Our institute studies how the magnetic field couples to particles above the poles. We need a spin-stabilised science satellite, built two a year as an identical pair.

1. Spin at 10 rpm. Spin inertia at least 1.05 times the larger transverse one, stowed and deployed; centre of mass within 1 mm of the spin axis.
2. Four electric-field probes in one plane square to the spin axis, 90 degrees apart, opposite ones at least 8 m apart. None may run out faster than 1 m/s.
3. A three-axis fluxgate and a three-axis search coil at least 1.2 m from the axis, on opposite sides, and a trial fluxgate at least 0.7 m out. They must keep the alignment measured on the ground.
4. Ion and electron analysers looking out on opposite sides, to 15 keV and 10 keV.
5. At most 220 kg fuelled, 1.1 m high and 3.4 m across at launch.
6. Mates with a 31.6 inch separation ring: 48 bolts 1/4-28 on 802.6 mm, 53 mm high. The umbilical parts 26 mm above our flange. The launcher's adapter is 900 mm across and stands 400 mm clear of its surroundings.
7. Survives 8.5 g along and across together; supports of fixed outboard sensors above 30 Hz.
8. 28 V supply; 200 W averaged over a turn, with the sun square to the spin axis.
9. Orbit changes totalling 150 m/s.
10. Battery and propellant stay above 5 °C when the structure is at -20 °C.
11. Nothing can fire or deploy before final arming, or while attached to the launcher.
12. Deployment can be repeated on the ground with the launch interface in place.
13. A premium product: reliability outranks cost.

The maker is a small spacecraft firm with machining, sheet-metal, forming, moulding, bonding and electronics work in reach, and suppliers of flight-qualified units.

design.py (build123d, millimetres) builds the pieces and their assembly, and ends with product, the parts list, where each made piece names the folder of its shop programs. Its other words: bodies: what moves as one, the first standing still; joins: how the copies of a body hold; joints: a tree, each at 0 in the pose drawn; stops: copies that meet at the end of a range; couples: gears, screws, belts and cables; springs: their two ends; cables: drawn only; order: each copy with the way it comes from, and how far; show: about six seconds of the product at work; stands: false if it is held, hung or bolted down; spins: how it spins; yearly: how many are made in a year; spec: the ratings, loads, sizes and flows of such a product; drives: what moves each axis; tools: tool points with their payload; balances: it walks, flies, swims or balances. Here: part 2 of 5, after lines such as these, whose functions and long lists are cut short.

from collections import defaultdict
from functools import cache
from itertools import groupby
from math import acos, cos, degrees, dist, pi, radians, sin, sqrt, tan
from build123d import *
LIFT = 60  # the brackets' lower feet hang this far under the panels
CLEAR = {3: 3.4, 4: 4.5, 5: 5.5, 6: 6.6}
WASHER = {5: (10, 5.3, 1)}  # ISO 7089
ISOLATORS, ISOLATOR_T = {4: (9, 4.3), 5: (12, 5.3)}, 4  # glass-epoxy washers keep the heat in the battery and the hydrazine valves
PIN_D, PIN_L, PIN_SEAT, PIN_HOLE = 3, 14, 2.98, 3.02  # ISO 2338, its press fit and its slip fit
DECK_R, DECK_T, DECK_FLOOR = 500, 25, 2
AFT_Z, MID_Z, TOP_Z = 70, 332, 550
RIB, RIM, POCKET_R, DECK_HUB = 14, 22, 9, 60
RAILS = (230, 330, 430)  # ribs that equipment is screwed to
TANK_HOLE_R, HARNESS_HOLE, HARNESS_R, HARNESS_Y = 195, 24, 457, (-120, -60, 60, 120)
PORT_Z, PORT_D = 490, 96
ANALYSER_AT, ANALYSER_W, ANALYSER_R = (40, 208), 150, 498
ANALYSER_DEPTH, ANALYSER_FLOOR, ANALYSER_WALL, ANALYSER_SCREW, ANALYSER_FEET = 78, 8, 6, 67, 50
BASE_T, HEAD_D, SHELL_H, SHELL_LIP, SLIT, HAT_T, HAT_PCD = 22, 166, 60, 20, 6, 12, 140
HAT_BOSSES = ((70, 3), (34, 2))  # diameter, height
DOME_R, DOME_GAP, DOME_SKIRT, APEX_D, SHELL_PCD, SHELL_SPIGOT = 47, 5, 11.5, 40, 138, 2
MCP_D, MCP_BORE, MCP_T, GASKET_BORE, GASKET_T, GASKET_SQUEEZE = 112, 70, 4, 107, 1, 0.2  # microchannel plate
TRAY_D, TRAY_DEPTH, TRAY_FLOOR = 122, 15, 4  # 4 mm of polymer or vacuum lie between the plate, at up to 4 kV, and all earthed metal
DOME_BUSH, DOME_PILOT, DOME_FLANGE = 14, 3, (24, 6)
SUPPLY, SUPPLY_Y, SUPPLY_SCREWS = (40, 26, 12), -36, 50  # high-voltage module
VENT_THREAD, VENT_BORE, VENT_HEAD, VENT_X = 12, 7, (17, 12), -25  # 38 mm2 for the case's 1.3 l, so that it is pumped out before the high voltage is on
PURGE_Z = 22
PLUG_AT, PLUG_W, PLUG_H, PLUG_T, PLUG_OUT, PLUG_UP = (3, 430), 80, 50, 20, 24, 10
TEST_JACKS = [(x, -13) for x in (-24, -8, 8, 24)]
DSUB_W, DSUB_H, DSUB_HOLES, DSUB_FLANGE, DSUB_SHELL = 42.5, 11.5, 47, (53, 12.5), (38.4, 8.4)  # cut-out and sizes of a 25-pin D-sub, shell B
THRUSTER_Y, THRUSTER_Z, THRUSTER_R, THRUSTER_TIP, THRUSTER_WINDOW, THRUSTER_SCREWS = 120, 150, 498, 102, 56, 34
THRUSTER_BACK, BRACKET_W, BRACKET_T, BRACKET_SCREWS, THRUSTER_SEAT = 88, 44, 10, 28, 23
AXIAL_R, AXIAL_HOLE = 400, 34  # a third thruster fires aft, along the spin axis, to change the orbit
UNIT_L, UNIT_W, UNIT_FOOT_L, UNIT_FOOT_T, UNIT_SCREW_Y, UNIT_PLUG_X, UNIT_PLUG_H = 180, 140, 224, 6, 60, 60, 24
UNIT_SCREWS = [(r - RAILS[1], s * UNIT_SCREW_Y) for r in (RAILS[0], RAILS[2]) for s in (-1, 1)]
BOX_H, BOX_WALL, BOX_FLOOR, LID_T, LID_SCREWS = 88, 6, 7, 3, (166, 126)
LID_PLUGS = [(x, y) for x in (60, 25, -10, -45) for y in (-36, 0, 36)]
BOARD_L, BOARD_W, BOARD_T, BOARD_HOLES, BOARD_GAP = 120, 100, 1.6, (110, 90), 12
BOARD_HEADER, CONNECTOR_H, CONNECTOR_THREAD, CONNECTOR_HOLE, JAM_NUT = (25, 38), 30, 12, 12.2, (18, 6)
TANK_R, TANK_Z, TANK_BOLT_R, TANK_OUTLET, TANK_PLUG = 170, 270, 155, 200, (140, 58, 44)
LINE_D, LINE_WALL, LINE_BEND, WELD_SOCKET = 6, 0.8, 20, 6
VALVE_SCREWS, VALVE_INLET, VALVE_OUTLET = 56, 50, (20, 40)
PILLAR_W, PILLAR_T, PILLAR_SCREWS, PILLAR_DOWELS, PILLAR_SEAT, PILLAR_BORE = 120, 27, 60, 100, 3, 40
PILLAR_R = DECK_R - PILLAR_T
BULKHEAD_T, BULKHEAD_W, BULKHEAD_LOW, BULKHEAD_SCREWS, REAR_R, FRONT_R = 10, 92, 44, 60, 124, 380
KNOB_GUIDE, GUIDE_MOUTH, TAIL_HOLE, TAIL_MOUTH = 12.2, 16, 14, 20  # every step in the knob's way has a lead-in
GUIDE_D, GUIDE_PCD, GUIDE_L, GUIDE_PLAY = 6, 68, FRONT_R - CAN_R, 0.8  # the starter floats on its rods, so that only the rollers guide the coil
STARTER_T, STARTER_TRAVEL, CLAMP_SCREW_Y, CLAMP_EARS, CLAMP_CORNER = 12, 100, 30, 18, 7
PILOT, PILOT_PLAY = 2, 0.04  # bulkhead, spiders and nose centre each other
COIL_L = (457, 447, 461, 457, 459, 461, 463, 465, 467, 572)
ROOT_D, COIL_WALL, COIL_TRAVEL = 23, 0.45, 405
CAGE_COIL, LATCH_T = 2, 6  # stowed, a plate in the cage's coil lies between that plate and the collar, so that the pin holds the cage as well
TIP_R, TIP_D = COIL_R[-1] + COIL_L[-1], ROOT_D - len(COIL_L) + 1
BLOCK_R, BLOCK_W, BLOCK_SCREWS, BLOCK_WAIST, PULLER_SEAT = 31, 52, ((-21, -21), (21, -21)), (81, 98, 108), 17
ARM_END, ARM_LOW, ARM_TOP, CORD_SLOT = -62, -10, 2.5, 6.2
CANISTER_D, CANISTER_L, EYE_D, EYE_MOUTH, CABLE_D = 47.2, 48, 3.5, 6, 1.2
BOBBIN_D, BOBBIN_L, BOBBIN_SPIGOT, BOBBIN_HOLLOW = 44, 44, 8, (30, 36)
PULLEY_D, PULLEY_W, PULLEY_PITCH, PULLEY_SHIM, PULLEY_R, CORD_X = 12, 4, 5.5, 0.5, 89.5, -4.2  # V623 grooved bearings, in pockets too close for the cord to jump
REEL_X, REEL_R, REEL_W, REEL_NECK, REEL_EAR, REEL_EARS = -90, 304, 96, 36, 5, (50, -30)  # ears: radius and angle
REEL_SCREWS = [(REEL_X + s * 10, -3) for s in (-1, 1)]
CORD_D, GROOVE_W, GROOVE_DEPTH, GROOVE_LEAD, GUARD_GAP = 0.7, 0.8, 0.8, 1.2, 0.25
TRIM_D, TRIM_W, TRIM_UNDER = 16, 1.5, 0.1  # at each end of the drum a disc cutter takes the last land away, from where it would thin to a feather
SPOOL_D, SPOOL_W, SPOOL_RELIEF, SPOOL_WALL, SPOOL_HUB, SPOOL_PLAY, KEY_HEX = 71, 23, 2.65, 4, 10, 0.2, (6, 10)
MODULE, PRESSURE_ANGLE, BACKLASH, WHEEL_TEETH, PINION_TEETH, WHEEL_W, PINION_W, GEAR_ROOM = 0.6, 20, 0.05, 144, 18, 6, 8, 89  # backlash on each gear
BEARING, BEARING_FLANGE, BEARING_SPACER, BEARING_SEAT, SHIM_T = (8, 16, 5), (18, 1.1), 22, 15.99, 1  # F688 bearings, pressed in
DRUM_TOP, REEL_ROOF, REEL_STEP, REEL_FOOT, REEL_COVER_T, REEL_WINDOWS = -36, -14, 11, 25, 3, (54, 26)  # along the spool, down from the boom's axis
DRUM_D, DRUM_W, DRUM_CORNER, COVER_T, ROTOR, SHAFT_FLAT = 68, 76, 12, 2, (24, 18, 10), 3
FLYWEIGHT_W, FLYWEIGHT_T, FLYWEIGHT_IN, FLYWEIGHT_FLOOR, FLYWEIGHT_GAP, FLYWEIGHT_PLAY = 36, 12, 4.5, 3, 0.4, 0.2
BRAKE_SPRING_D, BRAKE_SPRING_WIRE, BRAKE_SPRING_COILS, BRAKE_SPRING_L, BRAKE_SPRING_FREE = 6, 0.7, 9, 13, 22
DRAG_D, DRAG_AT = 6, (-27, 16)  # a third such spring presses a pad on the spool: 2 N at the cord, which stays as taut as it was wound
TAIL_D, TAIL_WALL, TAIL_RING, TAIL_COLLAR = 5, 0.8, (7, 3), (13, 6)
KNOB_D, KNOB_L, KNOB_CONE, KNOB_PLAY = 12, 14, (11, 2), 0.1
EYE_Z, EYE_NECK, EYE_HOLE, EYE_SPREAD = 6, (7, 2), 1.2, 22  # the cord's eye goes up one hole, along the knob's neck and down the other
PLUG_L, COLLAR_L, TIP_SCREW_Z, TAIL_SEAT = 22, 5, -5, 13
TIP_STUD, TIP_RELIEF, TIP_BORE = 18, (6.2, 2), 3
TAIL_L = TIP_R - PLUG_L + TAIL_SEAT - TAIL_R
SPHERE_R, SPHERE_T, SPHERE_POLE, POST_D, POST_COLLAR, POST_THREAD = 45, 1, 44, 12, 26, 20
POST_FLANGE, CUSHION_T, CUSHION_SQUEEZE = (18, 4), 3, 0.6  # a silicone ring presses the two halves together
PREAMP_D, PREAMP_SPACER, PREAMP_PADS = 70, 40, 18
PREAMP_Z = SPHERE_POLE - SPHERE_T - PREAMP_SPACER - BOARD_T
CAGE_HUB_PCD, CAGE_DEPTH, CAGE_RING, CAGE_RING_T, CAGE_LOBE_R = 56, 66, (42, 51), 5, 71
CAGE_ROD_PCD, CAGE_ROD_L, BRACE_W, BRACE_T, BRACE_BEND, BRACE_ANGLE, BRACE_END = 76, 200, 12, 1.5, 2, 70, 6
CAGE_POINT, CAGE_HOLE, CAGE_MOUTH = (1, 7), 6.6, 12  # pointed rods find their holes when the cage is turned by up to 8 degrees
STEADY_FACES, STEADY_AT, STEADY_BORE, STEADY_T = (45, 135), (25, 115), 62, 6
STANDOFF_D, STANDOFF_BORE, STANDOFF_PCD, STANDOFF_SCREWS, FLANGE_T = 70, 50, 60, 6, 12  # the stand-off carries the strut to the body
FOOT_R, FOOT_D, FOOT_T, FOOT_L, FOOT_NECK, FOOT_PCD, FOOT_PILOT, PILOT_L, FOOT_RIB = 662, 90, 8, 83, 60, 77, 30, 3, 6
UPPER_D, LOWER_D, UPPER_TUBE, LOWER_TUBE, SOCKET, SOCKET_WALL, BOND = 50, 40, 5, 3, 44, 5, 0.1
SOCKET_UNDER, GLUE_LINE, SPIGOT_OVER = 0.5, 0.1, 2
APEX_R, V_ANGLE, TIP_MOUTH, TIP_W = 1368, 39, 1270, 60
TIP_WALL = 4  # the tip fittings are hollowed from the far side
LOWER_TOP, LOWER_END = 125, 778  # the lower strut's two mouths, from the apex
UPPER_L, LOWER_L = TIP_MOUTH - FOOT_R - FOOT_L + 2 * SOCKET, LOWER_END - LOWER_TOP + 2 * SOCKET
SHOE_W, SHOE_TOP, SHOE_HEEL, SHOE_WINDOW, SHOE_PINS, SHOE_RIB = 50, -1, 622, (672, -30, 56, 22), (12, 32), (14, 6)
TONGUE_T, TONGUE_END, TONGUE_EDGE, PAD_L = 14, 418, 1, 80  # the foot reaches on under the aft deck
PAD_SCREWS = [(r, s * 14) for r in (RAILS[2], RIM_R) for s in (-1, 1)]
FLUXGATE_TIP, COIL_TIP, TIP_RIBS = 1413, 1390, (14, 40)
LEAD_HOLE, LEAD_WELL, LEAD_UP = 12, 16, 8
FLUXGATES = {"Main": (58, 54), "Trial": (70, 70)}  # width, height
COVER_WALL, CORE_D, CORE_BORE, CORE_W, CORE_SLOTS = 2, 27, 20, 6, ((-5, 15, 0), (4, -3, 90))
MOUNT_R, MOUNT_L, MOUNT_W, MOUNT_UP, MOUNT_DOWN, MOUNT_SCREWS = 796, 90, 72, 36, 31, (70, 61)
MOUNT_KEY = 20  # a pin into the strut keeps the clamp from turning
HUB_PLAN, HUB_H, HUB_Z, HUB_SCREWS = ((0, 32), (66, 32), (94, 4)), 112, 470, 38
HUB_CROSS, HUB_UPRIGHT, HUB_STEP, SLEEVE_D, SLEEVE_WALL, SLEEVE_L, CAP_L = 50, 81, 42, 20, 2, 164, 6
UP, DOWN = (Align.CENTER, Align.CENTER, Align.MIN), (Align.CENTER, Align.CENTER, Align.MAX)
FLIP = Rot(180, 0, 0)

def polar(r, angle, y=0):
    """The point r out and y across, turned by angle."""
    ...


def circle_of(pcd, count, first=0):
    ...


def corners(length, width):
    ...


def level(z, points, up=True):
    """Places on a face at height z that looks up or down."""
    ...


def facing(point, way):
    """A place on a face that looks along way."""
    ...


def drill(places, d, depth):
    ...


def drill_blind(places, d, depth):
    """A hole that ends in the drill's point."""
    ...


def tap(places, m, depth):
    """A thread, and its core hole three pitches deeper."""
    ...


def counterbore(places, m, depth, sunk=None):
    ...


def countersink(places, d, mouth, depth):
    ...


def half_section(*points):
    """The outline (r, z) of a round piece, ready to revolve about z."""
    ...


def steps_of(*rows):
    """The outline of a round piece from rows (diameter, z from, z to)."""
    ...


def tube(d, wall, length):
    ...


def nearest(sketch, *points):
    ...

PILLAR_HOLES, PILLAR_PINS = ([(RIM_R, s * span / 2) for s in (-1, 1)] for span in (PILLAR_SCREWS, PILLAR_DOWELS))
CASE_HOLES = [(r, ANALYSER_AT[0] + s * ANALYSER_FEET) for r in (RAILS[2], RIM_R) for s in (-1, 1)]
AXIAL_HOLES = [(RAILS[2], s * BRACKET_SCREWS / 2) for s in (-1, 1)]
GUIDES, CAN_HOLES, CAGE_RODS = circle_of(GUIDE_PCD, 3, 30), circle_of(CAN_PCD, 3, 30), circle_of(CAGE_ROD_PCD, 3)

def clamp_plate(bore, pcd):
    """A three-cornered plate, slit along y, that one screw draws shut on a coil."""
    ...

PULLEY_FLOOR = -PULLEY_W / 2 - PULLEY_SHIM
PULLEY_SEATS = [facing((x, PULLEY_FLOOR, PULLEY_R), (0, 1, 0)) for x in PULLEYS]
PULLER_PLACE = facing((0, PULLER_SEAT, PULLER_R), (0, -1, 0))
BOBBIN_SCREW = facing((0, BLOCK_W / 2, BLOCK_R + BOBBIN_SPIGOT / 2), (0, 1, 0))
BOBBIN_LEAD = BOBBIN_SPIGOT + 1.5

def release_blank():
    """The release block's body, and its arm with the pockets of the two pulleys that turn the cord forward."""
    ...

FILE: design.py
@cache
def make_release_block():
    """Canister of the cable bobbin, and the guide in which the pin holds the knob."""
    with BuildPart() as block:
        add(release_blank())
        drill(PULLEY_SEATS, 3, PULLEY_FLOOR - ARM_LOW)
        drill([Pos(0, 0, BLOCK_R) * FLIP], CANISTER_D, CANISTER_L)
        drill([BOBBIN_SCREW], CLEAR[3], BOBBIN_SPIGOT)
        countersink([Pos(0, 0, BLOCK_R + CANISTER_L) * FLIP], EYE_D, EYE_MOUTH, 16)
        drill_blind([Pos(0, 0, REAR_R)], KNOB_GUIDE, REAR_R - PULLEY_R - 2)
        countersink([Pos(0, 0, REAR_R)], KNOB_GUIDE, GUIDE_MOUTH, KNOB_L)
        drill([PULLER_PLACE * FLIP], 10, PULLER_SEAT - 2.5)
        tap(level(REAR_R, BLOCK_SCREWS), 4, 11.5)
    return block.part


@cache
def make_cable_bobbin():
    """Comes out through the hatch to be wound; the cable's fixed end goes in by its hollow."""
    with BuildPart() as bobbin:
        revolve(steps_of((CANISTER_D - 0.1, 0, BOBBIN_SPIGOT), (BOBBIN_D, BOBBIN_SPIGOT, BOBBIN_L)), Axis.Z)
        fillet(bobbin.edges().group_by(Axis.Z)[-1], 3)
        drill([FLIP], *BOBBIN_HOLLOW)
        drill([Pos(0, 0, -BLOCK_R) * BOBBIN_SCREW], 3, BLOCK_W / 2)
        drill([facing((0, -BOBBIN_D / 2, BOBBIN_LEAD), (0, -1, 0))], 2.5, BOBBIN_D / 2)
    return bobbin.part


# The reel's own frame: z down through the spool, y outward along the boom to the brake
REEL_FACE, BRAKE_Y = FRONT_R - REEL_R, MODULE * (WHEEL_TEETH + PINION_TEETH) / 2
REEL_HOLES = [polar(*REEL_EARS), polar(REEL_EARS[0], 180 - REEL_EARS[1]), (0, REEL_FACE - 9)]
COVER_SCREWS = [(x, BRAKE_Y + y) for x, y in circle_of(DRUM_W + 9, 2, 135)]
PINION_SEAT = REEL_STEP + BEARING_FLANGE[1]
ROTOR_SEAT = PINION_SEAT - 2 * BEARING[2] - BEARING_SPACER
DRUM_FLOOR = ROTOR_SEAT + BEARING_FLANGE[1] + 0.1  # the two flanges keep the shaft in, and the play keeps the screw's pull off the balls
ROTOR_Z = ROTOR_SEAT - SHIM_T - ROTOR[2] / 2
SPOOL_SEATS = (REEL_ROOF + BEARING_FLANGE[1], REEL_FOOT - PILOT - BEARING_FLANGE[1])
WHEEL_Z, KEY_Z = SPOOL_W / 2 + SPOOL_RELIEF, DRUM_FLOOR - KEY_HEX[1]
CORD_R = SPOOL_D / 2 - GROOVE_DEPTH + CORD_D / 2
STROKE = STARTER_TRAVEL + (len(COIL_L) - 1) * COIL_TRAVEL
SPOOL_TURNS = round(STROKE / (2 * pi * CORD_R))
ANCHOR_Z, SPOOL_NECK, WHEEL_D = SPOOL_TURNS * GROOVE_LEAD / 2, SPOOL_D - 2, MODULE * (WHEEL_TEETH + 2)
GROOVE_START, GROOVE_TURNS = ANCHOR_Z - (SPOOL_TURNS + 2.5) * GROOVE_LEAD, SPOOL_TURNS + 5  # from +y, clear of the drum's end, to the relief
LAND_W = GROOVE_LEAD - GROOVE_W
LAND_END = 90 + 360 * (SPOOL_W / 2 - GROOVE_W / 2 - GROOVE_START) / GROOVE_LEAD % 360  # the angle at which the groove breaks out of the drum's lower end
TRIM_R, TRIM_Z, TRIM_ARC = SPOOL_D / 2 - GROOVE_DEPTH - TRIM_UNDER + TRIM_D / 2, SPOOL_W / 2 - LAND_W - TRIM_UNDER, 360 * LAND_W / GROOVE_LEAD


def reel_outline(neck):
    """A disc with two ears, and a neck of that length toward the bulkhead."""
    with BuildSketch() as outline:
        Circle(REEL_W / 2)
        Rectangle(REEL_NECK, neck, align=(Align.CENTER, Align.MIN))
        with Locations(*REEL_HOLES[:2]):
            Circle(REEL_EAR)
        roots = [(s * x, y) for s in (-1, 1) for x, y in ((REEL_NECK / 2, REEL_W / 2), *(polar(REEL_W / 2, REEL_EARS[1], t * REEL_EAR) for t in (-1, 1)))]
        fillet(nearest(outline, *roots), POCKET_R)
    return outline.sketch


def drum_outline():
    with BuildSketch() as outline:
        with Locations((0, BRAKE_Y)):
            RectangleRounded(DRUM_W, DRUM_W, DRUM_CORNER)
    return outline.sketch


@cache
def make_reel_block():
    """The brake's drum above a web, and below it the spool's guard, which is open toward the pulley, and the room of the gears."""
    with BuildPart() as block:
        with BuildSketch(Plane.XY.offset(DRUM_FLOOR)) as web:
            add([reel_outline(REEL_FACE), drum_outline()])
            fillet(nearest(web, *[(s * DRUM_W / 2, sqrt(REEL_W ** 2 - DRUM_W ** 2) / 2) for s in (-1, 1)]), POCKET_R)
        extrude(amount=REEL_ROOF - DRUM_FLOOR)
        extrude(Pos(0, 0, DRUM_FLOOR) * drum_outline(), amount=DRUM_TOP - DRUM_FLOOR)
        with BuildSketch(Plane.XY.offset(REEL_ROOF)):
            add(reel_outline(REEL_FACE))
            SlotCenterPoint((0, -REEL_W), (0, 0), SPOOL_D + 2 * GUARD_GAP, mode=Mode.SUBTRACT)
        extrude(amount=REEL_FOOT - REEL_ROOF)
        with BuildSketch(Plane.XY.offset(REEL_STEP)):
            Circle(GEAR_ROOM / 2)
            with Locations((0, BRAKE_Y)):
                Circle(BEARING_FLANGE[0] / 2 + 1)
        extrude(amount=REEL_FOOT - REEL_STEP, mode=Mode.SUBTRACT)
        drill(level(DRUM_TOP, [(0, BRAKE_Y)], up=False), DRUM_D, DRUM_FLOOR - DRUM_TOP)
        drill(level(REEL_STEP, [(0, 0), (0, BRAKE_Y)]), BEARING_SEAT, REEL_STEP - DRUM_FLOOR)
        drill(level(REEL_ROOF, [DRAG_AT]), DRAG_D + 0.2, REEL_ROOF - DRUM_TOP)
        tap(level(DRUM_TOP, COVER_SCREWS, up=False) + level(REEL_FOOT, REEL_HOLES), 3, 8)
        tap([facing((x - REEL_X, REEL_FACE, -y), (0, 1, 0)) for x, y in REEL_SCREWS], 4, 12)
    return block.part


@cache
def make_reel_cover():
    """Carries the spool's lower bearing; its pilot, under z = 0, centres it in the room of the gears."""
    with BuildPart() as cover:
        extrude(reel_outline(REEL_FACE - 2), amount=REEL_COVER_T)
        Cylinder((GEAR_ROOM - PILOT_PLAY) / 2, PILOT, align=DOWN)
        drill([Pos(0, 0, REEL_COVER_T)], BEARING_SEAT, REEL_COVER_T + PILOT)
        drill(level(REEL_COVER_T, circle_of(REEL_WINDOWS[0], 4, 45)), REEL_WINDOWS[1], REEL_COVER_T + PILOT)
        drill(level(REEL_COVER_T, REEL_HOLES), CLEAR[3], REEL_COVER_T)
    return cover.part


@cache
def make_drum_cover():
    """Shuts the drum, and backs the spring of the drag pad."""
    with BuildPart() as cover:
        extrude(drum_outline(), amount=COVER_T)
        drill(level(COVER_T, [(0, BRAKE_Y)]), 8, COVER_T)  # vent
        drill(level(COVER_T, COVER_SCREWS), CLEAR[3], COVER_T)
    return cover.part


def tooth_gaps(teeth):
    """The gaps of an involute spur gear that has a tooth on +x."""
    pitch, involute = MODULE * teeth / 2, lambda angle: tan(angle) - angle
    base, root, tip = pitch * cos(radians(PRESSURE_ANGLE)), pitch - 1.25 * MODULE, pitch + 1.1 * MODULE
    half = lambda r: degrees((pi * MODULE / 2 + BACKLASH) / (2 * pitch) - involute(radians(PRESSURE_ANGLE)) + involute(acos(min(base / r, 1))))
    with BuildSketch() as gap:
        with BuildLine():
            for s in (-1, 1):
                ThreePointArc(*[polar(r, s * half(r)) for r in (max(base, root), pitch, tip)])
            Polyline(*[polar(r, s * half(r)) for s in (-1, 1) for r in sorted({root, max(base, root)})[::s]])
            Polyline(polar(tip, -half(tip)), (tip + MODULE, 0), polar(tip, half(tip)))
        make_face()
    with BuildSketch() as gaps:
        with PolarLocations(0, teeth, 180 / teeth):
            add(gap.sketch)
    return gaps.sketch


def spool_blank():
    """Upper journal, drum, relief, wheel and lower journal; the journals' shoulders touch only the bearings' inner rings."""
    upper, lower, drum = SPOOL_SEATS[0] + SPOOL_PLAY, SPOOL_SEATS[1], SPOOL_W / 2
    with BuildPart() as spool:
        revolve(steps_of((BEARING[0], KEY_Z, upper), (SPOOL_HUB, upper, -drum), (SPOOL_D, -drum, drum), (SPOOL_NECK, drum, WHEEL_Z),
                         (WHEEL_D, WHEEL_Z, WHEEL_Z + WHEEL_W), (SPOOL_HUB, WHEEL_Z + WHEEL_W, lower), (BEARING[0], lower, lower + BEARING[2])), Axis.Z)
        chamfer(spool.edges().group_by(Axis.Z)[-1], 0.3)
    return spool.part


@cache
def make_cord_spool():
    """The cord's eye lies round the hub, in the hollow, and the cord comes out into the groove by a hole on -y."""
    root = SPOOL_D / 2 - GROOVE_DEPTH
    with BuildPart() as turn:
        with BuildLine():
            Helix(GROOVE_LEAD, GROOVE_LEAD, root)
        with BuildSketch(Plane.XZ):
            with Locations((root, 0)):
                Rectangle(2 * GROOVE_DEPTH, GROOVE_W, align=(Align.MIN, Align.CENTER))
        sweep(is_frenet=True)
    with BuildPart() as trim:
        with BuildSketch():
            SlotArc(Edge.make_three_point_arc(*[polar(TRIM_R, LAND_END - k * TRIM_ARC / 2) for k in range(3)]), TRIM_D)
        extrude(amount=TRIM_W)
    with BuildPart() as spool:
        add(spool_blank())
        for k in range(GROOVE_TURNS):
            add(Pos(0, 0, GROOVE_START + k * GROOVE_LEAD) * Rot(0, 0, 90) * turn.part, mode=Mode.SUBTRACT)
        with Locations(*[end * Pos(0, 0, TRIM_Z) for end in (Location(), Rot(0, 180, 0))]):
            add(trim.part, mode=Mode.SUBTRACT)
        with Locations((0, 0, SPOOL_WALL - SPOOL_W / 2)):
            add(make_ring(SPOOL_D - 2 * SPOOL_WALL, SPOOL_HUB, WHEEL_Z + WHEEL_W + SPOOL_W / 2 - SPOOL_WALL), mode=Mode.SUBTRACT)
        extrude(Pos(0, 0, WHEEL_Z) * tooth_gaps(WHEEL_TEETH), amount=WHEEL_W, mode=Mode.SUBTRACT)
        with BuildSketch(Plane.XY.offset(KEY_Z)):
            Circle(BEARING[0])
            RegularPolygon(KEY_HEX[0] / 2, 6, major_radius=False, mode=Mode.SUBTRACT)
        extrude(amount=KEY_HEX[1], mode=Mode.SUBTRACT)
        drill([facing((0, -SPOOL_D / 2, ANCHOR_Z), (0, -1, 0))], 1, 2 * SPOOL_WALL)
    return spool.part


SHAFT_TOP = ROTOR_Z - ROTOR[2] / 2 + 0.3


def pinion_blank():
    shoulder = PINION_SEAT + SHIM_T
    with BuildPart() as pinion:
        revolve(steps_of((BEARING[0], SHAFT_TOP, shoulder), (MODULE * (PINION_TEETH + 2), shoulder, shoulder + PINION_W)), Axis.Z)
        chamfer(pinion.edges().group_by(Axis.Z)[0], 0.3)
    return pinion.part


@cache
def make_brake_pinion():
    """Cut on the brake's shaft, which has a flat to drive the rotor."""
    with BuildPart() as pinion:
        add(pinion_blank())
        extrude(Pos(0, 0, PINION_SEAT + SHIM_T) * tooth_gaps(PINION_TEETH), amount=PINION_W, mode=Mode.SUBTRACT)
        with Locations((0, SHAFT_FLAT, SHAFT_TOP)):
            Box(BEARING[0], BEARING[0], ROTOR[2], align=(Align.CENTER, Align.MIN, Align.MIN), mode=Mode.SUBTRACT)
        tap([Pos(0, 0, SHAFT_TOP) * FLIP], 3, 8)
    return pinion.part


@cache
def make_brake_rotor():
    """A bar about its middle, on whose ends the weights slide."""
    (length, width, height), bore, flat = ROTOR, (BEARING[0] + PILOT_PLAY) / 2, SHAFT_FLAT + PILOT_PLAY
    with BuildPart() as rotor:
        with BuildSketch():
            RectangleRounded(length, width, 2)
        extrude(amount=height / 2, both=True)
        with BuildSketch():
            Circle(bore)
            with Locations((0, flat)):
                Rectangle(length, length, align=(Align.CENTER, Align.MIN), mode=Mode.SUBTRACT)
            with Locations(*[(s * (sqrt(bore ** 2 - flat ** 2) + 0.5), flat - 1) for s in (-1, 1)]):  # reliefs for the cutter
                Circle(1.35)
        extrude(amount=height / 2, both=True, mode=Mode.SUBTRACT)
        drill([facing((length / 2, 0, 0), (1, 0, 0))], 3, length)
    return rotor.part


@cache
def make_flyweight():
    """A shoe astride the rotor's end at +x, with the seat of its spring sunk in its face."""
    outer, seat = DRUM_D / 2 - FLYWEIGHT_GAP, ROTOR[0] / 2 + FLYWEIGHT_FLOOR
    with BuildPart() as shoe:
        with BuildSketch():
            with Locations((FLYWEIGHT_IN, 0)):
                Rectangle(DRUM_D, FLYWEIGHT_W, align=(Align.MIN, Align.CENTER))
            Circle(outer, mode=Mode.INTERSECT)
            RectangleRounded(ROTOR[0], ROTOR[1] + FLYWEIGHT_PLAY, 1.6, mode=Mode.SUBTRACT)
        extrude(amount=FLYWEIGHT_T / 2, both=True)
        face = [facing((outer, 0, 0), (1, 0, 0))]
        drill(face, FLYWEIGHT_GUIDE[1][0] + FLYWEIGHT_PLAY, outer)
        drill(face, FLYWEIGHT_GUIDE[2][0] + 0.6, outer - seat)
    return shoe.part


@cache
def make_brake_spring():
    return tube(BRAKE_SPRING_D, BRAKE_SPRING_WIRE, BRAKE_SPRING_L)


@cache
def make_drag_pad():
    with BuildPart() as pad:
        Cylinder(DRAG_D / 2, -SPOOL_W / 2 - DRUM_TOP - BRAKE_SPRING_L, align=UP)
        chamfer(pad.edges().group_by(Axis.Z)[-1], 0.5)
    return pad.part


@cache
def make_cage_hub():
    with BuildPart() as hub:
        add(clamp_plate(ROOT_D - CAGE_COIL, CAGE_HUB_PCD))
        drill(level(STARTER_T, circle_of(CAGE_HUB_PCD, 3, 30)), 3, STARTER_T)
    return hub.part


@cache
def make_cage_ring():
    inner, outer = CAGE_RING
    with BuildPart() as ring:
        with BuildSketch() as outline:
            with PolarLocations(0, 3):
                Polygon((outer - 12, -22), (CAGE_LOBE_R + 7, -5), (CAGE_LOBE_R + 7, 5), (outer - 12, 22), align=None)
            Circle(outer)
            Circle(inner, mode=Mode.SUBTRACT)
            with Locations(*CAGE_RODS):
                Circle(6.5)
        extrude(amount=CAGE_RING_T)
        drill(level(CAGE_RING_T, circle_of(2 * CAGE_LOBE_R, 3)), 3, CAGE_RING_T)
        drill(level(CAGE_RING_T, CAGE_RODS), CLEAR[3], CAGE_RING_T)
    return ring.part


BRACE_RUN = (CAGE_DEPTH - BRACE_T) / tan(radians(BRACE_ANGLE))
BRACE_KNEE = (CAGE_LOBE_R + CAGE_HUB_PCD / 2 + BRACE_RUN) / 2  # radius of the lower bend, at mid thickness


@cache
def make_cage_brace():
    """A Z strip from a lobe of the ring, on z = 0, to the back of the hub; x is the radius."""
    low, high, shift = BRACE_KNEE, BRACE_KNEE - BRACE_RUN, BRACE_T / 2 * tan(radians(BRACE_ANGLE / 2))
    far, near = CAGE_LOBE_R + BRACE_END, CAGE_HUB_PCD / 2 - BRACE_END
    under = [(far, 0), (low - shift, 0), (high - shift, CAGE_DEPTH - BRACE_T), (near, CAGE_DEPTH - BRACE_T)]
    over = [(near, CAGE_DEPTH), (high + shift, CAGE_DEPTH), (low + shift, BRACE_T), (far, BRACE_T)]
    with BuildPart() as brace:
        with BuildSketch(Plane.XZ) as section:
            Polygon(*over[::-1], *under[::-1], align=None)
            fillet(nearest(section, under[1], over[1]), BRACE_BEND + BRACE_T)
            fillet(nearest(section, under[2], over[2]), BRACE_BEND)
        extrude(amount=BRACE_W / 2, both=True)
        drill([Pos(CAGE_LOBE_R, 0, BRACE_T), Pos(CAGE_HUB_PCD / 2, 0, CAGE_DEPTH)], CLEAR[3], BRACE_T)
    return brace.part


@cache
def make_cage_rod():
    with BuildPart() as rod:
        revolve(half_section((0, -CAGE_ROD_L), (CAGE_POINT[0] / 2, -CAGE_ROD_L), (GUIDE_D / 2, CAGE_POINT[1] - CAGE_ROD_L), (GUIDE_D / 2, 0), (0, 0)), Axis.Z)
        tap([Location()], 3, 9)
    return rod.part


@cache
def make_steady_ring():
    with BuildPart() as ring:
        with BuildSketch():
            Circle(STEADY_BORE / 2 + 8)
            with Locations(*CAGE_RODS):
                Circle(8)
            Circle(STEADY_BORE / 2, mode=Mode.SUBTRACT)
        extrude(amount=STEADY_T)
        drill(level(STEADY_T, CAGE_RODS), GUIDE_D + BOND, STEADY_T)
    return ring.part


@cache
def make_tip_piece():
    relief, end = COLLAR_L + TIP_RELIEF[1], COLLAR_L + TIP_STUD
    with BuildPart() as tip:
        revolve(steps_of((TIP_D - 2 * COIL_WALL - 0.05, -PLUG_L, 0), (TIP_D, 0, COLLAR_L), (TIP_RELIEF[0], COLLAR_L, relief), (8, relief, end)), Axis.Z)
        chamfer(tip.edges().group_by(Axis.Z)[0] + tip.edges().group_by(Axis.Z)[-1], 0.5)
        drill([Pos(0, 0, -PLUG_L) * FLIP], TAIL_D + BOND, TAIL_SEAT)
        drill([Pos(0, 0, end)], TIP_BORE, PLUG_L + end)
        drill([facing((TIP_D / 2, 0, TIP_SCREW_Z), (1, 0, 0))], 3, TIP_D)
    return tip.part


@cache
def make_tail():
    return tube(TAIL_D, TAIL_WALL, TAIL_L)


@cache
def make_tail_knob():
    """Swivels on the tail between two rings, since the tip turns as it runs out. The pin stands before its front face, and the cord's eye is spliced through its rear flange."""
    (nose, cone), bore = KNOB_CONE, (TAIL_D + KNOB_PLAY) / 2
    with BuildPart() as knob:
        revolve(half_section((bore, 0), (nose / 2, 0), (KNOB_D / 2, cone), (KNOB_D / 2, KNOB_L - 0.3), (KNOB_D / 2 - 0.3, KNOB_L), (bore, KNOB_L)), Axis.Z)
        with Locations((0, 0, EYE_Z - EYE_NECK[1] / 2)):
            add(make_ring(2 * KNOB_D, *EYE_NECK), mode=Mode.SUBTRACT)
        drill(level(0, [polar(CORD_X, s * EYE_SPREAD) for s in (-1, 1)], up=False), EYE_HOLE, EYE_Z)
    return knob.part


@cache
def make_tail_ring():
    return make_ring(TAIL_RING[0], TAIL_D + BOND, TAIL_RING[1])


@cache
def make_tail_collar():
    """Centres the tail in the last coil, and takes the push of the starter and the weight of the cage."""
    return make_ring(TAIL_COLLAR[0], TAIL_D + BOND, TAIL_COLLAR[1])


POST_SEAT = -SPHERE_POLE - POST_COLLAR
POST_EXIT = -SPHERE_POLE + 7  # the cable leaves the post inside the sphere
POST_BORE, CUSHION_Z = POST_EXIT - POST_SEAT + 2, -SPHERE_POLE - CUSHION_T + CUSHION_SQUEEZE


@cache
def make_probe_post():
    """Insulates the sphere from the boom; z = 0 is the sphere's centre. PPSU stands for PEEK"""
    flange, seat = CUSHION_Z - POST_FLANGE[1], [Pos(0, 0, POST_SEAT) * FLIP]
    with BuildPart() as post:
        revolve(steps_of((TIP_D, POST_SEAT, flange), (POST_FLANGE[0], flange, CUSHION_Z), (POST_D, CUSHION_Z, PREAMP_Z)), Axis.Z)
        tap(seat, 8, POST_THREAD)
        drill(seat, 4, POST_BORE)
        drill([facing((POST_D / 2, 0, POST_EXIT), (1, 0, 0))], TIP_BORE, POST_D)
        tap([Pos(0, 0, PREAMP_Z)], 4, 9)
    return post.part


def sphere_half(hole):
    with BuildPart() as half:
        with BuildSketch(Plane.XZ):
            for r, pole, mode in ((SPHERE_R, SPHERE_POLE, Mode.ADD), (SPHERE_R - SPHERE_T, SPHERE_POLE - SPHERE_T, Mode.SUBTRACT)):
                with BuildLine():
                    rim = RadiusArc((sqrt(r * r - pole * pole), pole), (r, 0), r)
                    Polyline(rim @ 1, (0, 0), (0, pole), rim @ 0)
                make_face(mode=mode)
        revolve(axis=Axis.Z)
        drill([Pos(0, 0, SPHERE_POLE)], hole, 2 * SPHERE_T)
    return half.part


@cache
def make_inner_hemisphere():
    return sphere_half(POST_D + 0.2)


@cache
def make_outer_hemisphere():
    return sphere_half(CLEAR[4])


@cache
def make_preamp_board():
    return tube(PREAMP_D, (PREAMP_D - 4.3) / 2, BOARD_T)


# ---------------------------------------------------------------- magnetometer brackets
STANDOFF_R = PILLAR_R + PILLAR_T - PILLAR_SEAT
STANDOFF_L = FOOT_R - STANDOFF_R
FOOT_HOLES = circle_of(FOOT_PCD, 4, 45)
UPPER_HALF, LOWER_HALF = UPPER_D / 2 + SOCKET_WALL, LOWER_D / 2 + SOCKET_WALL
SLOPE = (cos(radians(V_ANGLE)), 0, sin(radians(V_ANGLE)))


def on_diagonal(back, up=0):
    """(radius, height) of the point that lies back from the apex along the lower strut, and up from its axis."""
    x, z = polar(-back, V_ANGLE, up)
    return APEX_R + x, PORT_Z + z


def diagonal_at(height, up):
    """Where the line that lies up from the lower strut's axis has that height."""
    x, z = on_diagonal(0, up)
    return x + (height - z) / tan(radians(V_ANGLE)), height


def diagonal_over(r, up):
    """Where that line has that radius."""
    x, z = on_diagonal(0, up)
    return r, z + (r - x) * tan(radians(V_ANGLE))


def strut_socket(x, z, way, d, width, pins=(SOCKET / 2,)):
    """The bonded seat of a strut, with threads in each cheek for the screws that pin it."""
    mouth = Vector(x, 0, z)
    drill([facing(mouth, way)], d - SOCKET_UNDER, SOCKET)
    drill([facing(mouth - Vector(way) * depth + (0, width / 2, 0), (0, 1, 0)) for depth in pins], 5, width)


@cache
def make_stand_off():
    with BuildPart() as post:
        neck = STANDOFF_L - FLANGE_T
        revolve(steps_of((STANDOFF_D, 0, neck), (FOOT_D, neck, STANDOFF_L), (FOOT_PILOT - 0.05, STANDOFF_L, STANDOFF_L + PILOT_L)), Axis.Z)
        chamfer(post.edges().group_by(Axis.Z)[0] + post.edges().group_by(Axis.Z)[-1], 0.5)
        drill([FLIP], STANDOFF_BORE, STANDOFF_L + PILOT_L - CONNECTOR_THREAD)
        drill([Pos(0, 0, STANDOFF_L + PILOT_L)], 12, CONNECTOR_THREAD)  # the bracket's socket
        tap(level(0, circle_of(STANDOFF_PCD, STANDOFF_SCREWS), up=False), 5, 15)
        drill(level(STANDOFF_L, FOOT_HOLES), 5, FLANGE_T)
    return post.part

@cache
def make_upper_foot():
    with BuildPart() as foot:
        outside = [(FOOT_D / 2, 0), (FOOT_D / 2, FOOT_T + 2), (FOOT_NECK / 2, FOOT_L - SOCKET), (FOOT_NECK / 2, FOOT_L)]
        seat = (UPPER_D - SOCKET_UNDER) / 2
        inside = [(seat + 0.5, FOOT_L), (seat, FOOT_L - 0.5), (seat, FOOT_L - SOCKET), (FOOT_PILOT / 2, FOOT_L - SOCKET), (FOOT_PILOT / 2, 0)]
        revolve(half_section(*outside, *inside), Axis.Z)
        with BuildSketch(Plane.XY.offset(FOOT_T)) as bays:  # they leave four ribs of the cone
            Circle(FOOT_D)
            Circle(FOOT_NECK / 2 + 0.5, mode=Mode.SUBTRACT)
            with PolarLocations(0, 2, angular_range=180):
                Rectangle(3 * FOOT_D, FOOT_RIB, mode=Mode.SUBTRACT)
            fillet([v for v in bays.vertices() if Vector(v.X, v.Y).length < FOOT_D / 2], POCKET_R)
        extrude(amount=FOOT_L, mode=Mode.SUBTRACT)
        drill(level(FOOT_T, FOOT_HOLES), CLEAR[5], FOOT_T)
        drill([facing((FOOT_NECK / 2, 0, FOOT_L - SOCKET / 2), (1, 0, 0))], 5, FOOT_NECK)
    return foot.part


def strut(d, wall, length, pins=(SOCKET / 2,)):
    """A tube with both ends cut down to fit their sockets."""
    end, turned = d - SOCKET_UNDER - 2 * GLUE_LINE, SOCKET + SPIGOT_OVER
    with BuildPart() as piece:
        revolve(steps_of((end, 0, turned), (d, turned, length - turned), (end, length - turned, length)), Axis.Z)
        drill([FLIP], d - 2 * wall, length)
        drill([facing((d / 2, 0, z), (1, 0, 0)) for z in (*pins, length - SOCKET / 2)], 5.2, d)
    return piece.part


@cache
def make_upper_strut():
    with BuildPart() as piece:
        add(strut(UPPER_D, UPPER_TUBE, UPPER_L))
        mount = MOUNT_R - FOOT_R - FOOT_L + SOCKET
        drill([facing((0, UPPER_D / 2, mount), (0, 1, 0))], LEAD_HOLE, UPPER_D / 2)  # lead hole and vent
        drill([facing((0, UPPER_D / 2, mount + MOUNT_KEY), (0, 1, 0))], PIN_HOLE, UPPER_D / 2)
    return piece.part


@cache
def make_lower_strut():
    return strut(LOWER_D, LOWER_TUBE, LOWER_L, [SOCKET - depth for depth in SHOE_PINS])


@cache
def make_lower_foot():
    """Stands where it does on the craft: x is the radius, z the height."""
    under = SHOE_TOP - TONGUE_T
    throat, instep = diagonal_at(SHOE_TOP, LOWER_HALF), (SHOE_HEEL - LIFT - under, under)
    with BuildPart() as foot:
        with BuildSketch(Plane.XZ) as outline:
            Polygon((TONGUE_END, under), instep, (SHOE_HEEL, -LIFT), diagonal_at(-LIFT, -LOWER_HALF), on_diagonal(LOWER_END, -LOWER_HALF),
                    on_diagonal(LOWER_END, LOWER_HALF), throat, (TONGUE_END, SHOE_TOP), align=None)
            fillet(nearest(outline, throat, instep), 20)
            fillet(nearest(outline, (TONGUE_END, under), (TONGUE_END, SHOE_TOP)), TONGUE_EDGE)
            back, r = LOWER_END + SHOE_RIB[0], SHOE_RIB[1]
            with Locations(*[on_diagonal(back, s * (LOWER_HALF - 2)) for s in (-1, 1)]):
                Circle(r)
            fillet(nearest(outline, *[on_diagonal(back + t * r, s * LOWER_HALF) for s in (-1, 1) for t in (-1, 1)]), POCKET_R)
            with Locations(SHOE_WINDOW[:2]):
                SlotOverall(*SHOE_WINDOW[2:], mode=Mode.SUBTRACT)
        extrude(amount=SHOE_W / 2, both=True)
        strut_socket(*on_diagonal(LOWER_END), SLOPE, LOWER_D, SHOE_W, SHOE_PINS)
        drill(level(SHOE_TOP, PAD_SCREWS), CLEAR[6], TONGUE_T)
    return foot.part


@cache
def make_foot_pad():
    height = AFT_Z - SHOE_TOP
    with BuildPart() as pad:
        with BuildSketch(Plane.XZ):
            with Locations((TONGUE_END + PAD_L / 2, height / 2)):
                Rectangle(PAD_L, height)
                RectangleRounded(PAD_L - 44, height - 20, POCKET_R, mode=Mode.SUBTRACT)
        extrude(amount=SHOE_W / 2, both=True)
        drill(level(height, PAD_SCREWS), CLEAR[6], height)
    return pad.part


def tip_fitting(nose, pocket, far, rib, hollows=()):
    """Joins both struts. nose and pocket are the outer ends of its outline and its pocket, from below; far is the pocket's side,
    rib is how far behind the mouth a rib crosses its back, and hollows are inside corners."""
    crotch, start, roof = diagonal_over(TIP_MOUTH, LOWER_HALF), TIP_MOUTH + SOCKET + TIP_WALL, PORT_Z + UPPER_HALF - TIP_WALL
    with BuildPart() as fitting:
        with BuildSketch(Plane.XZ) as outline:
            Polygon((TIP_MOUTH, PORT_Z + UPPER_HALF), crotch, on_diagonal(LOWER_TOP, LOWER_HALF), on_diagonal(LOWER_TOP, -LOWER_HALF), *nose, align=None)
            with Locations((TIP_MOUTH + rib, PORT_Z + UPPER_HALF - 2)):
                Circle(SHOE_RIB[1])
            fillet(nearest(outline, crotch, *hollows, *[(TIP_MOUTH + rib + s * SHOE_RIB[1], PORT_Z + UPPER_HALF) for s in (-1, 1)]), POCKET_R)
        extrude(amount=TIP_W / 2, both=True)
        with BuildSketch(Plane.XZ.offset(-far * TIP_WALL)) as bay:
            Polygon((start, roof), diagonal_over(start, TIP_WALL - LOWER_HALF), *pocket, (pocket[-1][0], roof), align=None)
            fillet(bay.vertices(), POCKET_R)
        extrude(amount=TIP_W / 2, both=True, mode=Mode.SUBTRACT)
        strut_socket(TIP_MOUTH, PORT_Z, (-1, 0, 0), UPPER_D, TIP_W)
        strut_socket(*on_diagonal(LOWER_TOP), tuple(-v for v in SLOPE), LOWER_D, TIP_W)
    return fitting.part


def fluxgate_screws(kind):
    return [(s * (FLUXGATES[kind][0] / 2 - 10),) * 2 for s in (-1, 1)]


def fluxgate_pins(kind):
    return [(x, -y) for x, y in fluxgate_screws(kind)]


MAIN_R = FLUXGATE_TIP - FLUXGATES["Main"][0] / 2


@cache
def make_fluxgate_fitting():
    top, wall = PORT_Z + UPPER_HALF, MAIN_R + fluxgate_screws("Main")[0][0] - 6
    with BuildPart() as fitting:
        add(tip_fitting([diagonal_over(FLUXGATE_TIP, -LOWER_HALF), (FLUXGATE_TIP, top)], [diagonal_over(wall, TIP_WALL - LOWER_HALF)], -1, TIP_RIBS[0]))
        drill_blind(level(top, [(MAIN_R + x, y) for x, y in fluxgate_pins("Main")]), PIN_SEAT, PIN_L / 2 + 1)
        drill([facing((TIP_MOUTH + SOCKET, 0, PORT_Z + LEAD_UP), (-1, 0, 0))], LEAD_HOLE, MAIN_R - TIP_MOUTH - SOCKET)
        drill([Pos(MAIN_R, 0, top)], LEAD_WELL, UPPER_HALF)
        tap(level(top, [(MAIN_R + x, y) for x, y in fluxgate_screws("Main")]), 4, 13)
    return fitting.part


@cache
def make_search_coil_fitting():
    low = HUB_Z - 25
    throat = diagonal_at(low, -LOWER_HALF)
    with BuildPart() as fitting:
        pocket = [diagonal_at(low + TIP_WALL, TIP_WALL - LOWER_HALF), (COIL_TIP - 19, low + TIP_WALL)]
        add(tip_fitting([throat, (COIL_TIP, low), (COIL_TIP, PORT_Z + UPPER_HALF)], pocket, 1, TIP_RIBS[1], [throat]))
        drill([facing((COIL_TIP, 0, PORT_Z), (1, 0, 0))], LEAD_HOLE, COIL_TIP - TIP_MOUTH - SOCKET)
        tap([facing((COIL_TIP, s * HUB_SCREWS / 2, HUB_Z), (1, 0, 0)) for s in (-1, 1)], 5, 13)
    return fitting.part


def clamp_half(height):
    """Half of a split clamp on the upper strut, whose axis is x; the halves stay 2 apart."""
    with BuildPart() as half:
        with BuildSketch(Plane.YZ):
            with Locations((0, 1)):
                Rectangle(MOUNT_W, height - 1, align=(Align.CENTER, Align.MIN))
            Circle(UPPER_D / 2, mode=Mode.SUBTRACT)
        extrude(amount=MOUNT_L / 2, both=True)
    return half.part


@cache
def make_sensor_mount():
    with BuildPart() as mount:
        add(clamp_half(MOUNT_UP))
        tap(level(1, corners(*MOUNT_SCREWS), up=False), 4, 12)
        tap(level(MOUNT_UP, fluxgate_screws("Trial")), 4, 12)
        drill_blind(level(MOUNT_UP, fluxgate_pins("Trial")), PIN_SEAT, PIN_L / 2 + 1)
        drill([Pos(MOUNT_KEY, 0, MOUNT_UP)], PIN_SEAT, MOUNT_UP)
        drill([Pos(0, 0, MOUNT_UP)], LEAD_WELL, MOUNT_UP)
    return mount.part


@cache
def make_mount_cap():
    with BuildPart() as cap:
        add(clamp_half(MOUNT_DOWN))
        counterbore(level(MOUNT_DOWN, corners(*MOUNT_SCREWS)), 4, MOUNT_DOWN, 10)
    return cap.part


@cache
def make_fluxgate_block(kind):
    """Holds three ring cores square to each other. PPSU stands for PEEK"""
    width, height = FLUXGATES[kind]
    side, top = width - 2 * COVER_WALL - 1, height - COVER_WALL
    with BuildPart() as block:
        with BuildSketch():
            RectangleRounded(side, side, POCKET_R)
        extrude(amount=top)
        with BuildSketch(Plane.XY.offset(top)):
            for x, y, turn in CORE_SLOTS:
                with Locations((x, y)):
                    SlotOverall(CORE_D + CORE_W + 1, CORE_W + 0.2, rotation=turn)
        extrude(amount=-CORE_D - 1, mode=Mode.SUBTRACT)
        drill([FLIP], CORE_D + 0.2, CORE_W + 1)
        drill([Pos(CORE_SLOTS[1][0], 0, CORE_W + 1) * FLIP], 5, top - CORE_D - CORE_W)
        drill(level(top, fluxgate_screws(kind)), CLEAR[4], top)
        drill_blind(level(0, fluxgate_pins(kind), up=False), PIN_HOLE, PIN_L / 2 + 1)
    return block.part


@cache
def make_fluxgate_cover(kind):
    width, height = FLUXGATES[kind]
    with BuildPart() as cover:
        with BuildSketch():
            RectangleRounded(width, width, 4)
        extrude(amount=height)
        with BuildSketch():
            RectangleRounded(width - 2 * COVER_WALL, width - 2 * COVER_WALL, POCKET_R)
        extrude(amount=height - COVER_WALL, mode=Mode.SUBTRACT)
        drill(level(height, fluxgate_screws(kind)), CLEAR[4], COVER_WALL)
    return cover.part


# The search coil's rods lie along the two boom pairs and the spin axis
SLEEVES = [*(Location(Plane((HUB_CROSS, 0, s * HUB_STEP), x_dir=(0, 0, -s), z_dir=(1, -s, 0))) for s in (1, -1)), Pos(HUB_UPRIGHT, 0, 0) * Rot(0, 0, 180)]
HUB_SEAT, HUB_WINDOW, HUB_LEADS, WINDING_FLAT = 16, (51, 56), 10, 6  # the leads lie along a flat while a core slides in


@cache
def make_search_coil_hub():
    with BuildPart() as hub:
        with BuildSketch():
            Polygon(*[(x, -y) for x, y in HUB_PLAN], *HUB_PLAN[::-1], align=None)
        extrude(amount=HUB_H / 2, both=True)
        with BuildSketch(Plane.XZ):
            with Locations((HUB_SEAT + HUB_WINDOW[0] / 2, 0)):
                RectangleRounded(*HUB_WINDOW, POCKET_R)
        extrude(amount=HUB_H / 2, both=True, mode=Mode.SUBTRACT)
        drill([place * Pos(0, 0, SLEEVE_L / 2) for place in SLEEVES], SLEEVE_D, SLEEVE_L)
        length = HUB_PLAN[-1][0]
        screws = [facing((length, s * HUB_SCREWS / 2, 0), (1, 0, 0)) for s in (-1, 1)]
        drill(screws, CLEAR[5], length)
        drill(screws, WASHER[5][0] + 1, length - HUB_SEAT)
        drill([facing((0, 0, PORT_Z - HUB_Z), (-1, 0, 0))], HUB_LEADS - 2, HUB_CROSS)
        drill([facing((length, 0, 0), (1, 0, 0))], HUB_LEADS - 4, length - HUB_CROSS)
        drill([Pos(HUB_CROSS, 0, HUB_H / 2)], HUB_LEADS, HUB_H)
    return hub.part


@cache
def make_coil_sleeve():
    with BuildPart() as sleeve:
        Cylinder(SLEEVE_D / 2 - GLUE_LINE, SLEEVE_L)
        drill([Pos(0, 0, SLEEVE_L / 2)], SLEEVE_D - 2 * SLEEVE_WALL, SLEEVE_L)
        drill([facing((SLEEVE_D / 2, 0, 0), (1, 0, 0))], 7, SLEEVE_D / 2)  # the winding's leads
    return sleeve.part


@cache
def make_sleeve_cap():
    with BuildPart() as cap:
        revolve(steps_of((SLEEVE_D - 2 * SLEEVE_WALL - BOND, -CAP_L, 0), (SLEEVE_D - 2 * GLUE_LINE, 0, CAP_L)), Axis.Z)
        chamfer(cap.edges().group_by(Axis.Z)[-1], 1)
        drill([Pos(0, 0, CAP_L)], 2, 2 * CAP_L)  # vent
    return cap.part


# ---------------------------------------------------------------- particle analysers: z outward from the case's face
CASE_CORNERS = corners(2 * ANALYSER_SCREW, 2 * ANALYSER_SCREW)
CASE_LOW = ANALYSER_AT[1] - AFT_Z - DECK_T
CASE_PLUG = facing((HARNESS_Y[2] - ANALYSER_AT[0], ANALYSER_W / 2, HARNESS_R - ANALYSER_R), (0, 1, 0))
CASE_VENT = facing((VENT_X, ANALYSER_W / 2, HARNESS_R - ANALYSER_R), (0, 1, 0))
ANODE_HOLE, PLATE_LEAD = (0, DOME_R - 2), (-20, 40)
SHELL_HOLES = circle_of(SHELL_PCD, 4, 45)
MCP_Z = BASE_T - TRAY_DEPTH + TRAY_FLOOR
CLAMP_Z = MCP_Z + MCP_T + GASKET_T - GASKET_SQUEEZE
SUPPLY_HOLES = [(s * SUPPLY_SCREWS / 2, SUPPLY_Y) for s in (-1, 1)]
DOME_THREAD = 19


@cache
def make_analyser_case():
    inside, floor = ANALYSER_W - 2 * ANALYSER_WALL, ANALYSER_FLOOR - ANALYSER_DEPTH
    with BuildPart() as case:
        with Locations((0, -CASE_LOW)):
            Box(ANALYSER_W, CASE_LOW + ANALYSER_W / 2, ANALYSER_DEPTH, align=(Align.CENTER, Align.MIN, Align.MAX))
        with BuildSketch():
            RectangleRounded(inside, inside, 20)
            with Locations((0, -(CASE_LOW + inside / 2) / 2)):
                SlotOverall(2 * ANALYSER_FEET - 20, 30)
        extrude(amount=floor, mode=Mode.SUBTRACT)
        tap(level(0, CASE_CORNERS), 4, 11)
        drill(level(floor, corners(*BOARD_HOLES)), 3, ANALYSER_FLOOR)
        drill([CASE_PLUG], CONNECTOR_HOLE, ANALYSER_WALL)
        drill([CASE_VENT], VENT_THREAD, ANALYSER_WALL)
        tap([facing((y - ANALYSER_AT[0], -CASE_LOW, r - ANALYSER_R), (0, -1, 0)) for r, y in CASE_HOLES], 5, 13)
    return case.part


@cache
def make_analyser_base():
    with BuildPart() as base:
        with BuildSketch():
            RectangleRounded(ANALYSER_W, ANALYSER_W, 6)
        extrude(amount=BASE_T)
        drill([Pos(0, 0, BASE_T)], TRAY_D, TRAY_DEPTH)
        drill(level(BASE_T, CASE_CORNERS + SHELL_HOLES), CLEAR[4], BASE_T)
        drill([Pos(0, 0, BASE_T)], DOME_BUSH, BASE_T)
        drill(level(BASE_T, SUPPLY_HOLES), 3, BASE_T)
        drill(level(BASE_T, [ANODE_HOLE, PLATE_LEAD]), LEAD_HOLE, BASE_T)
    return base.part


@cache
def make_analyser_shell():
    """The outer electrode; its spigot centres it and holds the microchannel plate down, by a clamp ring and a gasket."""
    r, spigot, lip = DOME_R + DOME_GAP, -SHELL_SPIGOT, SHELL_H - SHELL_LIP
    with BuildPart() as shell:
        with BuildSketch(Plane.XZ):
            with BuildLine():
                bowl = RadiusArc((APEX_D / 2, DOME_SKIRT + sqrt(r * r - APEX_D ** 2 / 4)), (r, DOME_SKIRT), r)
                Polyline(bowl @ 1, (r, spigot), (TRAY_D / 2 - 0.05, spigot), (TRAY_D / 2 - 0.05, 0), (ANALYSER_W / 2, 0), (ANALYSER_W / 2, lip),
                         (HEAD_D / 2, lip), (HEAD_D / 2, SHELL_H), (APEX_D / 2, SHELL_H), bowl @ 0)
            make_face()
        revolve(axis=Axis.Z)
        tap(level(0, SHELL_HOLES, up=False) + level(SHELL_H, circle_of(HAT_PCD, 3, 90)), 4, 11)
        tap([facing((ANALYSER_W / 2, 0, PURGE_Z), (1, 0, 0))], 8, 10)
        drill([facing((ANALYSER_W / 2, 0, PURGE_Z), (1, 0, 0))], 4, 28)
    return shell.part


@cache
def make_analyser_dome():
    with BuildPart() as dome:
        with BuildSketch(Plane.XZ):
            with BuildLine():
                crown = RadiusArc((0, DOME_SKIRT + DOME_R), (DOME_R, DOME_SKIRT), DOME_R)
                Polyline(crown @ 1, (DOME_R, 0), (0, 0), crown @ 0)
            make_face()
        revolve(axis=Axis.Z)
        drill([FLIP], DOME_BUSH, DOME_PILOT)
        tap([FLIP], 5, DOME_THREAD)
    return dome.part


@cache
def make_dome_insulator():
    """A tray that the microchannel plate lies in; the dome stands on its boss."""
    outside, rim, boss = TRAY_D / 2 - 0.05, TRAY_FLOOR + MCP_T + 0.5, MCP_BORE / 2 - 0.1
    with BuildPart() as tray:
        revolve(half_section((DOME_BUSH / 2, 0), (outside, 0), (outside, rim), (MCP_D / 2, rim), (MCP_D / 2, TRAY_FLOOR), (boss, TRAY_FLOOR),
                             (boss, TRAY_DEPTH), (DOME_BUSH / 2, TRAY_DEPTH)), Axis.Z)
        drill(level(TRAY_FLOOR, [ANODE_HOLE, PLATE_LEAD]), 3.2, TRAY_FLOOR)
    return tray.part


@cache
def make_plate_clamp():
    return make_ring(TRAY_D - 0.1, GASKET_BORE, BASE_T - SHELL_SPIGOT - CLAMP_Z)


@cache
def make_dome_bush():
    """Centres the dome, and keeps its screw, which brings it the high voltage, off the base."""
    top = BASE_T + DOME_PILOT - 0.5
    with BuildPart() as bush:
        revolve(steps_of((DOME_FLANGE[0], -DOME_FLANGE[1], 0), (DOME_BUSH - 0.05, 0, top)), Axis.Z)
        chamfer(bush.edges().group_by(Axis.Z)[-1], 0.5)
        drill([Pos(0, 0, top)], CLEAR[5], top + DOME_FLANGE[1])
    return bush.part


@cache
def make_top_hat():
    with BuildPart() as hat:
        (wide, step), (narrow, crown) = HAT_BOSSES
        revolve(steps_of((HEAD_D, 0, HAT_T), (wide, HAT_T, HAT_T + step), (narrow, HAT_T + step, HAT_T + step + crown)), Axis.Z)
        chamfer(hat.edges().filter_by(GeomType.CIRCLE).group_by(SortBy.RADIUS)[-1].sort_by(Axis.Z)[-1], 2)
        counterbore(level(HAT_T, circle_of(HAT_PCD, 3, 90)), 4, HAT_T)
    return hat.part


# ---------------------------------------------------------------- equipment that the maker builds
@cache
def make_electronics_case():
    with BuildPart() as case:
        with BuildSketch():
            RectangleRounded(UNIT_FOOT_L, UNIT_W, 4)
        extrude(amount=UNIT_FOOT_T)
        with BuildSketch():
            RectangleRounded(UNIT_L, UNIT_W, 4)
        extrude(amount=BOX_H)
        with BuildSketch(Plane.XY.offset(BOX_FLOOR)):
            RectangleRounded(UNIT_L - 2 * BOX_WALL, UNIT_W - 2 * BOX_WALL, 22)
        extrude(amount=BOX_H, mode=Mode.SUBTRACT)
        drill(level(UNIT_FOOT_T, UNIT_SCREWS), CLEAR[5], UNIT_FOOT_T)
        drill(level(BOX_FLOOR, corners(*BOARD_HOLES)), 3, BOX_FLOOR)
        tap(level(BOX_H, corners(*LID_SCREWS)), 4, 11)
    return case.part


@cache
def make_electronics_lid():
    with BuildPart() as lid:
        with BuildSketch():
            RectangleRounded(UNIT_L, UNIT_W, 4)
        extrude(amount=LID_T)
        drill(level(LID_T, corners(*LID_SCREWS)), CLEAR[4], LID_T)
        drill(level(LID_T, [(-70, 0)]), 3.2, LID_T)  # vent
        drill(level(LID_T, LID_PLUGS), CONNECTOR_HOLE, LID_T)
    return lid.part


def card():
    with BuildPart() as board:
        Box(BOARD_L, BOARD_W, BOARD_T, align=UP)
        drill(level(BOARD_T, corners(*BOARD_HOLES)), 3.2, BOARD_T)
    return board.part


@cache
def make_driver_board():
    return card()


@cache
def make_instrument_board():
    return card()


@cache
def make_fluxgate_board():
    return card()


@cache
def make_search_coil_board():
    return card()


@cache
def make_analyser_board():
    return card()


@cache
def make_electron_board():
    return card()


PLUG_FACE = PLUG_T + PLUG_OUT


@cache
def make_plug_bracket():
    low = PLUG_AT[1] - MID_Z - DECK_T
    with BuildPart() as bracket:
        with Locations((0, -low)):
            Box(PLUG_W, low + PLUG_H / 2, PLUG_T, align=(Align.CENTER, Align.MIN, Align.MIN))
        with BuildSketch():
            RectangleRounded(PLUG_W, PLUG_H, 3)
        extrude(amount=PLUG_FACE)
        with BuildSketch(Plane.XY.offset(PLUG_FACE)):
            with Locations((0, PLUG_UP)):
                SlotOverall(DSUB_W, DSUB_H)
        extrude(amount=-PLUG_FACE, mode=Mode.SUBTRACT)
        tap(level(PLUG_FACE, [(s * DSUB_HOLES / 2, PLUG_UP) for s in (-1, 1)]), 3, 8)
        drill(level(PLUG_FACE, TEST_JACKS), 8, PLUG_FACE)
        tap([facing((y - PLUG_AT[0], -low, PLUG_T / 2), (0, -1, 0)) for _, y in PILLAR_HOLES], 5, 13)
    return bracket.part


THRUSTER_UP, BRACKET_R = THRUSTER_Z - AFT_Z - DECK_T, THRUSTER_R - ISOLATOR_T


@cache
def make_thruster_bracket():
    """An angle whose upright's outer face is x = 0."""
    back, top = RAILS[2] - BRACKET_R - 10, THRUSTER_UP + 20
    with BuildPart() as bracket:
        with BuildSketch(Plane.XZ) as outline:
            Polygon((back, 0), (0, 0), (0, top), (-BRACKET_T, top), (-BRACKET_T, BRACKET_T), (back, BRACKET_T), align=None)
            fillet(nearest(outline, (-BRACKET_T, BRACKET_T)), 12)
        extrude(amount=BRACKET_W / 2, both=True)
        drill([facing((0, 0, THRUSTER_UP), (1, 0, 0))], THRUSTER_SEAT, BRACKET_T)
        drill([facing((0, s * THRUSTER_SCREWS / 2, THRUSTER_UP), (1, 0, 0)) for s in (-1, 1)], 4, BRACKET_T)
        drill(level(BRACKET_T, [(RAILS[2] - BRACKET_R, s * BRACKET_SCREWS / 2) for s in (-1, 1)]), CLEAR[5], BRACKET_T)
    return bracket.part


@cache
def make_thruster_plate():
    """Carries the aft thruster over a pocket of the deck; x is the radius."""
    inner, outer = AXIAL_R - 18, RAILS[2] + 10
    with BuildPart() as plate:
        with BuildSketch():
            with Locations(((inner + outer) / 2, 0)):
                RectangleRounded(outer - inner, BRACKET_W, 4)
        extrude(amount=BRACKET_T)
        drill([Pos(AXIAL_R, 0, BRACKET_T)], THRUSTER_SEAT, BRACKET_T)
        drill(level(BRACKET_T, [(AXIAL_R, s * THRUSTER_SCREWS / 2) for s in (-1, 1)]), 4, BRACKET_T)
        drill(level(BRACKET_T, AXIAL_HOLES), CLEAR[5], BRACKET_T)
    return plate.part


RISER_LEG = 14
FEED_L = RAILS[1] - VALVE_INLET - TANK_OUTLET
BRANCH = (THRUSTER_R - THRUSTER_BACK - RAILS[1] - VALVE_OUTLET[0], THRUSTER_Y - VALVE_OUTLET[1])


@cache
def make_feed_line():
    return tube(LINE_D, LINE_WALL, FEED_L)


@cache
def make_thruster_line():
    with BuildPart() as line:
        with BuildLine():
            FilletPolyline((0, 0), (0, BRANCH[1]), BRANCH, radius=LINE_BEND)
        with BuildSketch(Plane.XZ):
            Circle(LINE_D / 2)
            Circle(LINE_D / 2 - LINE_WALL, mode=Mode.SUBTRACT)
        sweep()
    return line.part


@cache
def make_riser_line():
    """A U from the valve's upper outlet down into the aft thruster."""
    with BuildPart() as line:
        with BuildLine():
            bend = CenterArc((LINE_BEND, RISER_LEG), LINE_BEND, 180, -180)
            Line((0, 0), bend @ 0)
            Line(bend @ 1, (2 * LINE_BEND, 0))
        with BuildSketch(Plane.XZ):
            Circle(LINE_D / 2)
            Circle(LINE_D / 2 - LINE_WALL, mode=Mode.SUBTRACT)
        sweep()
    return line.part
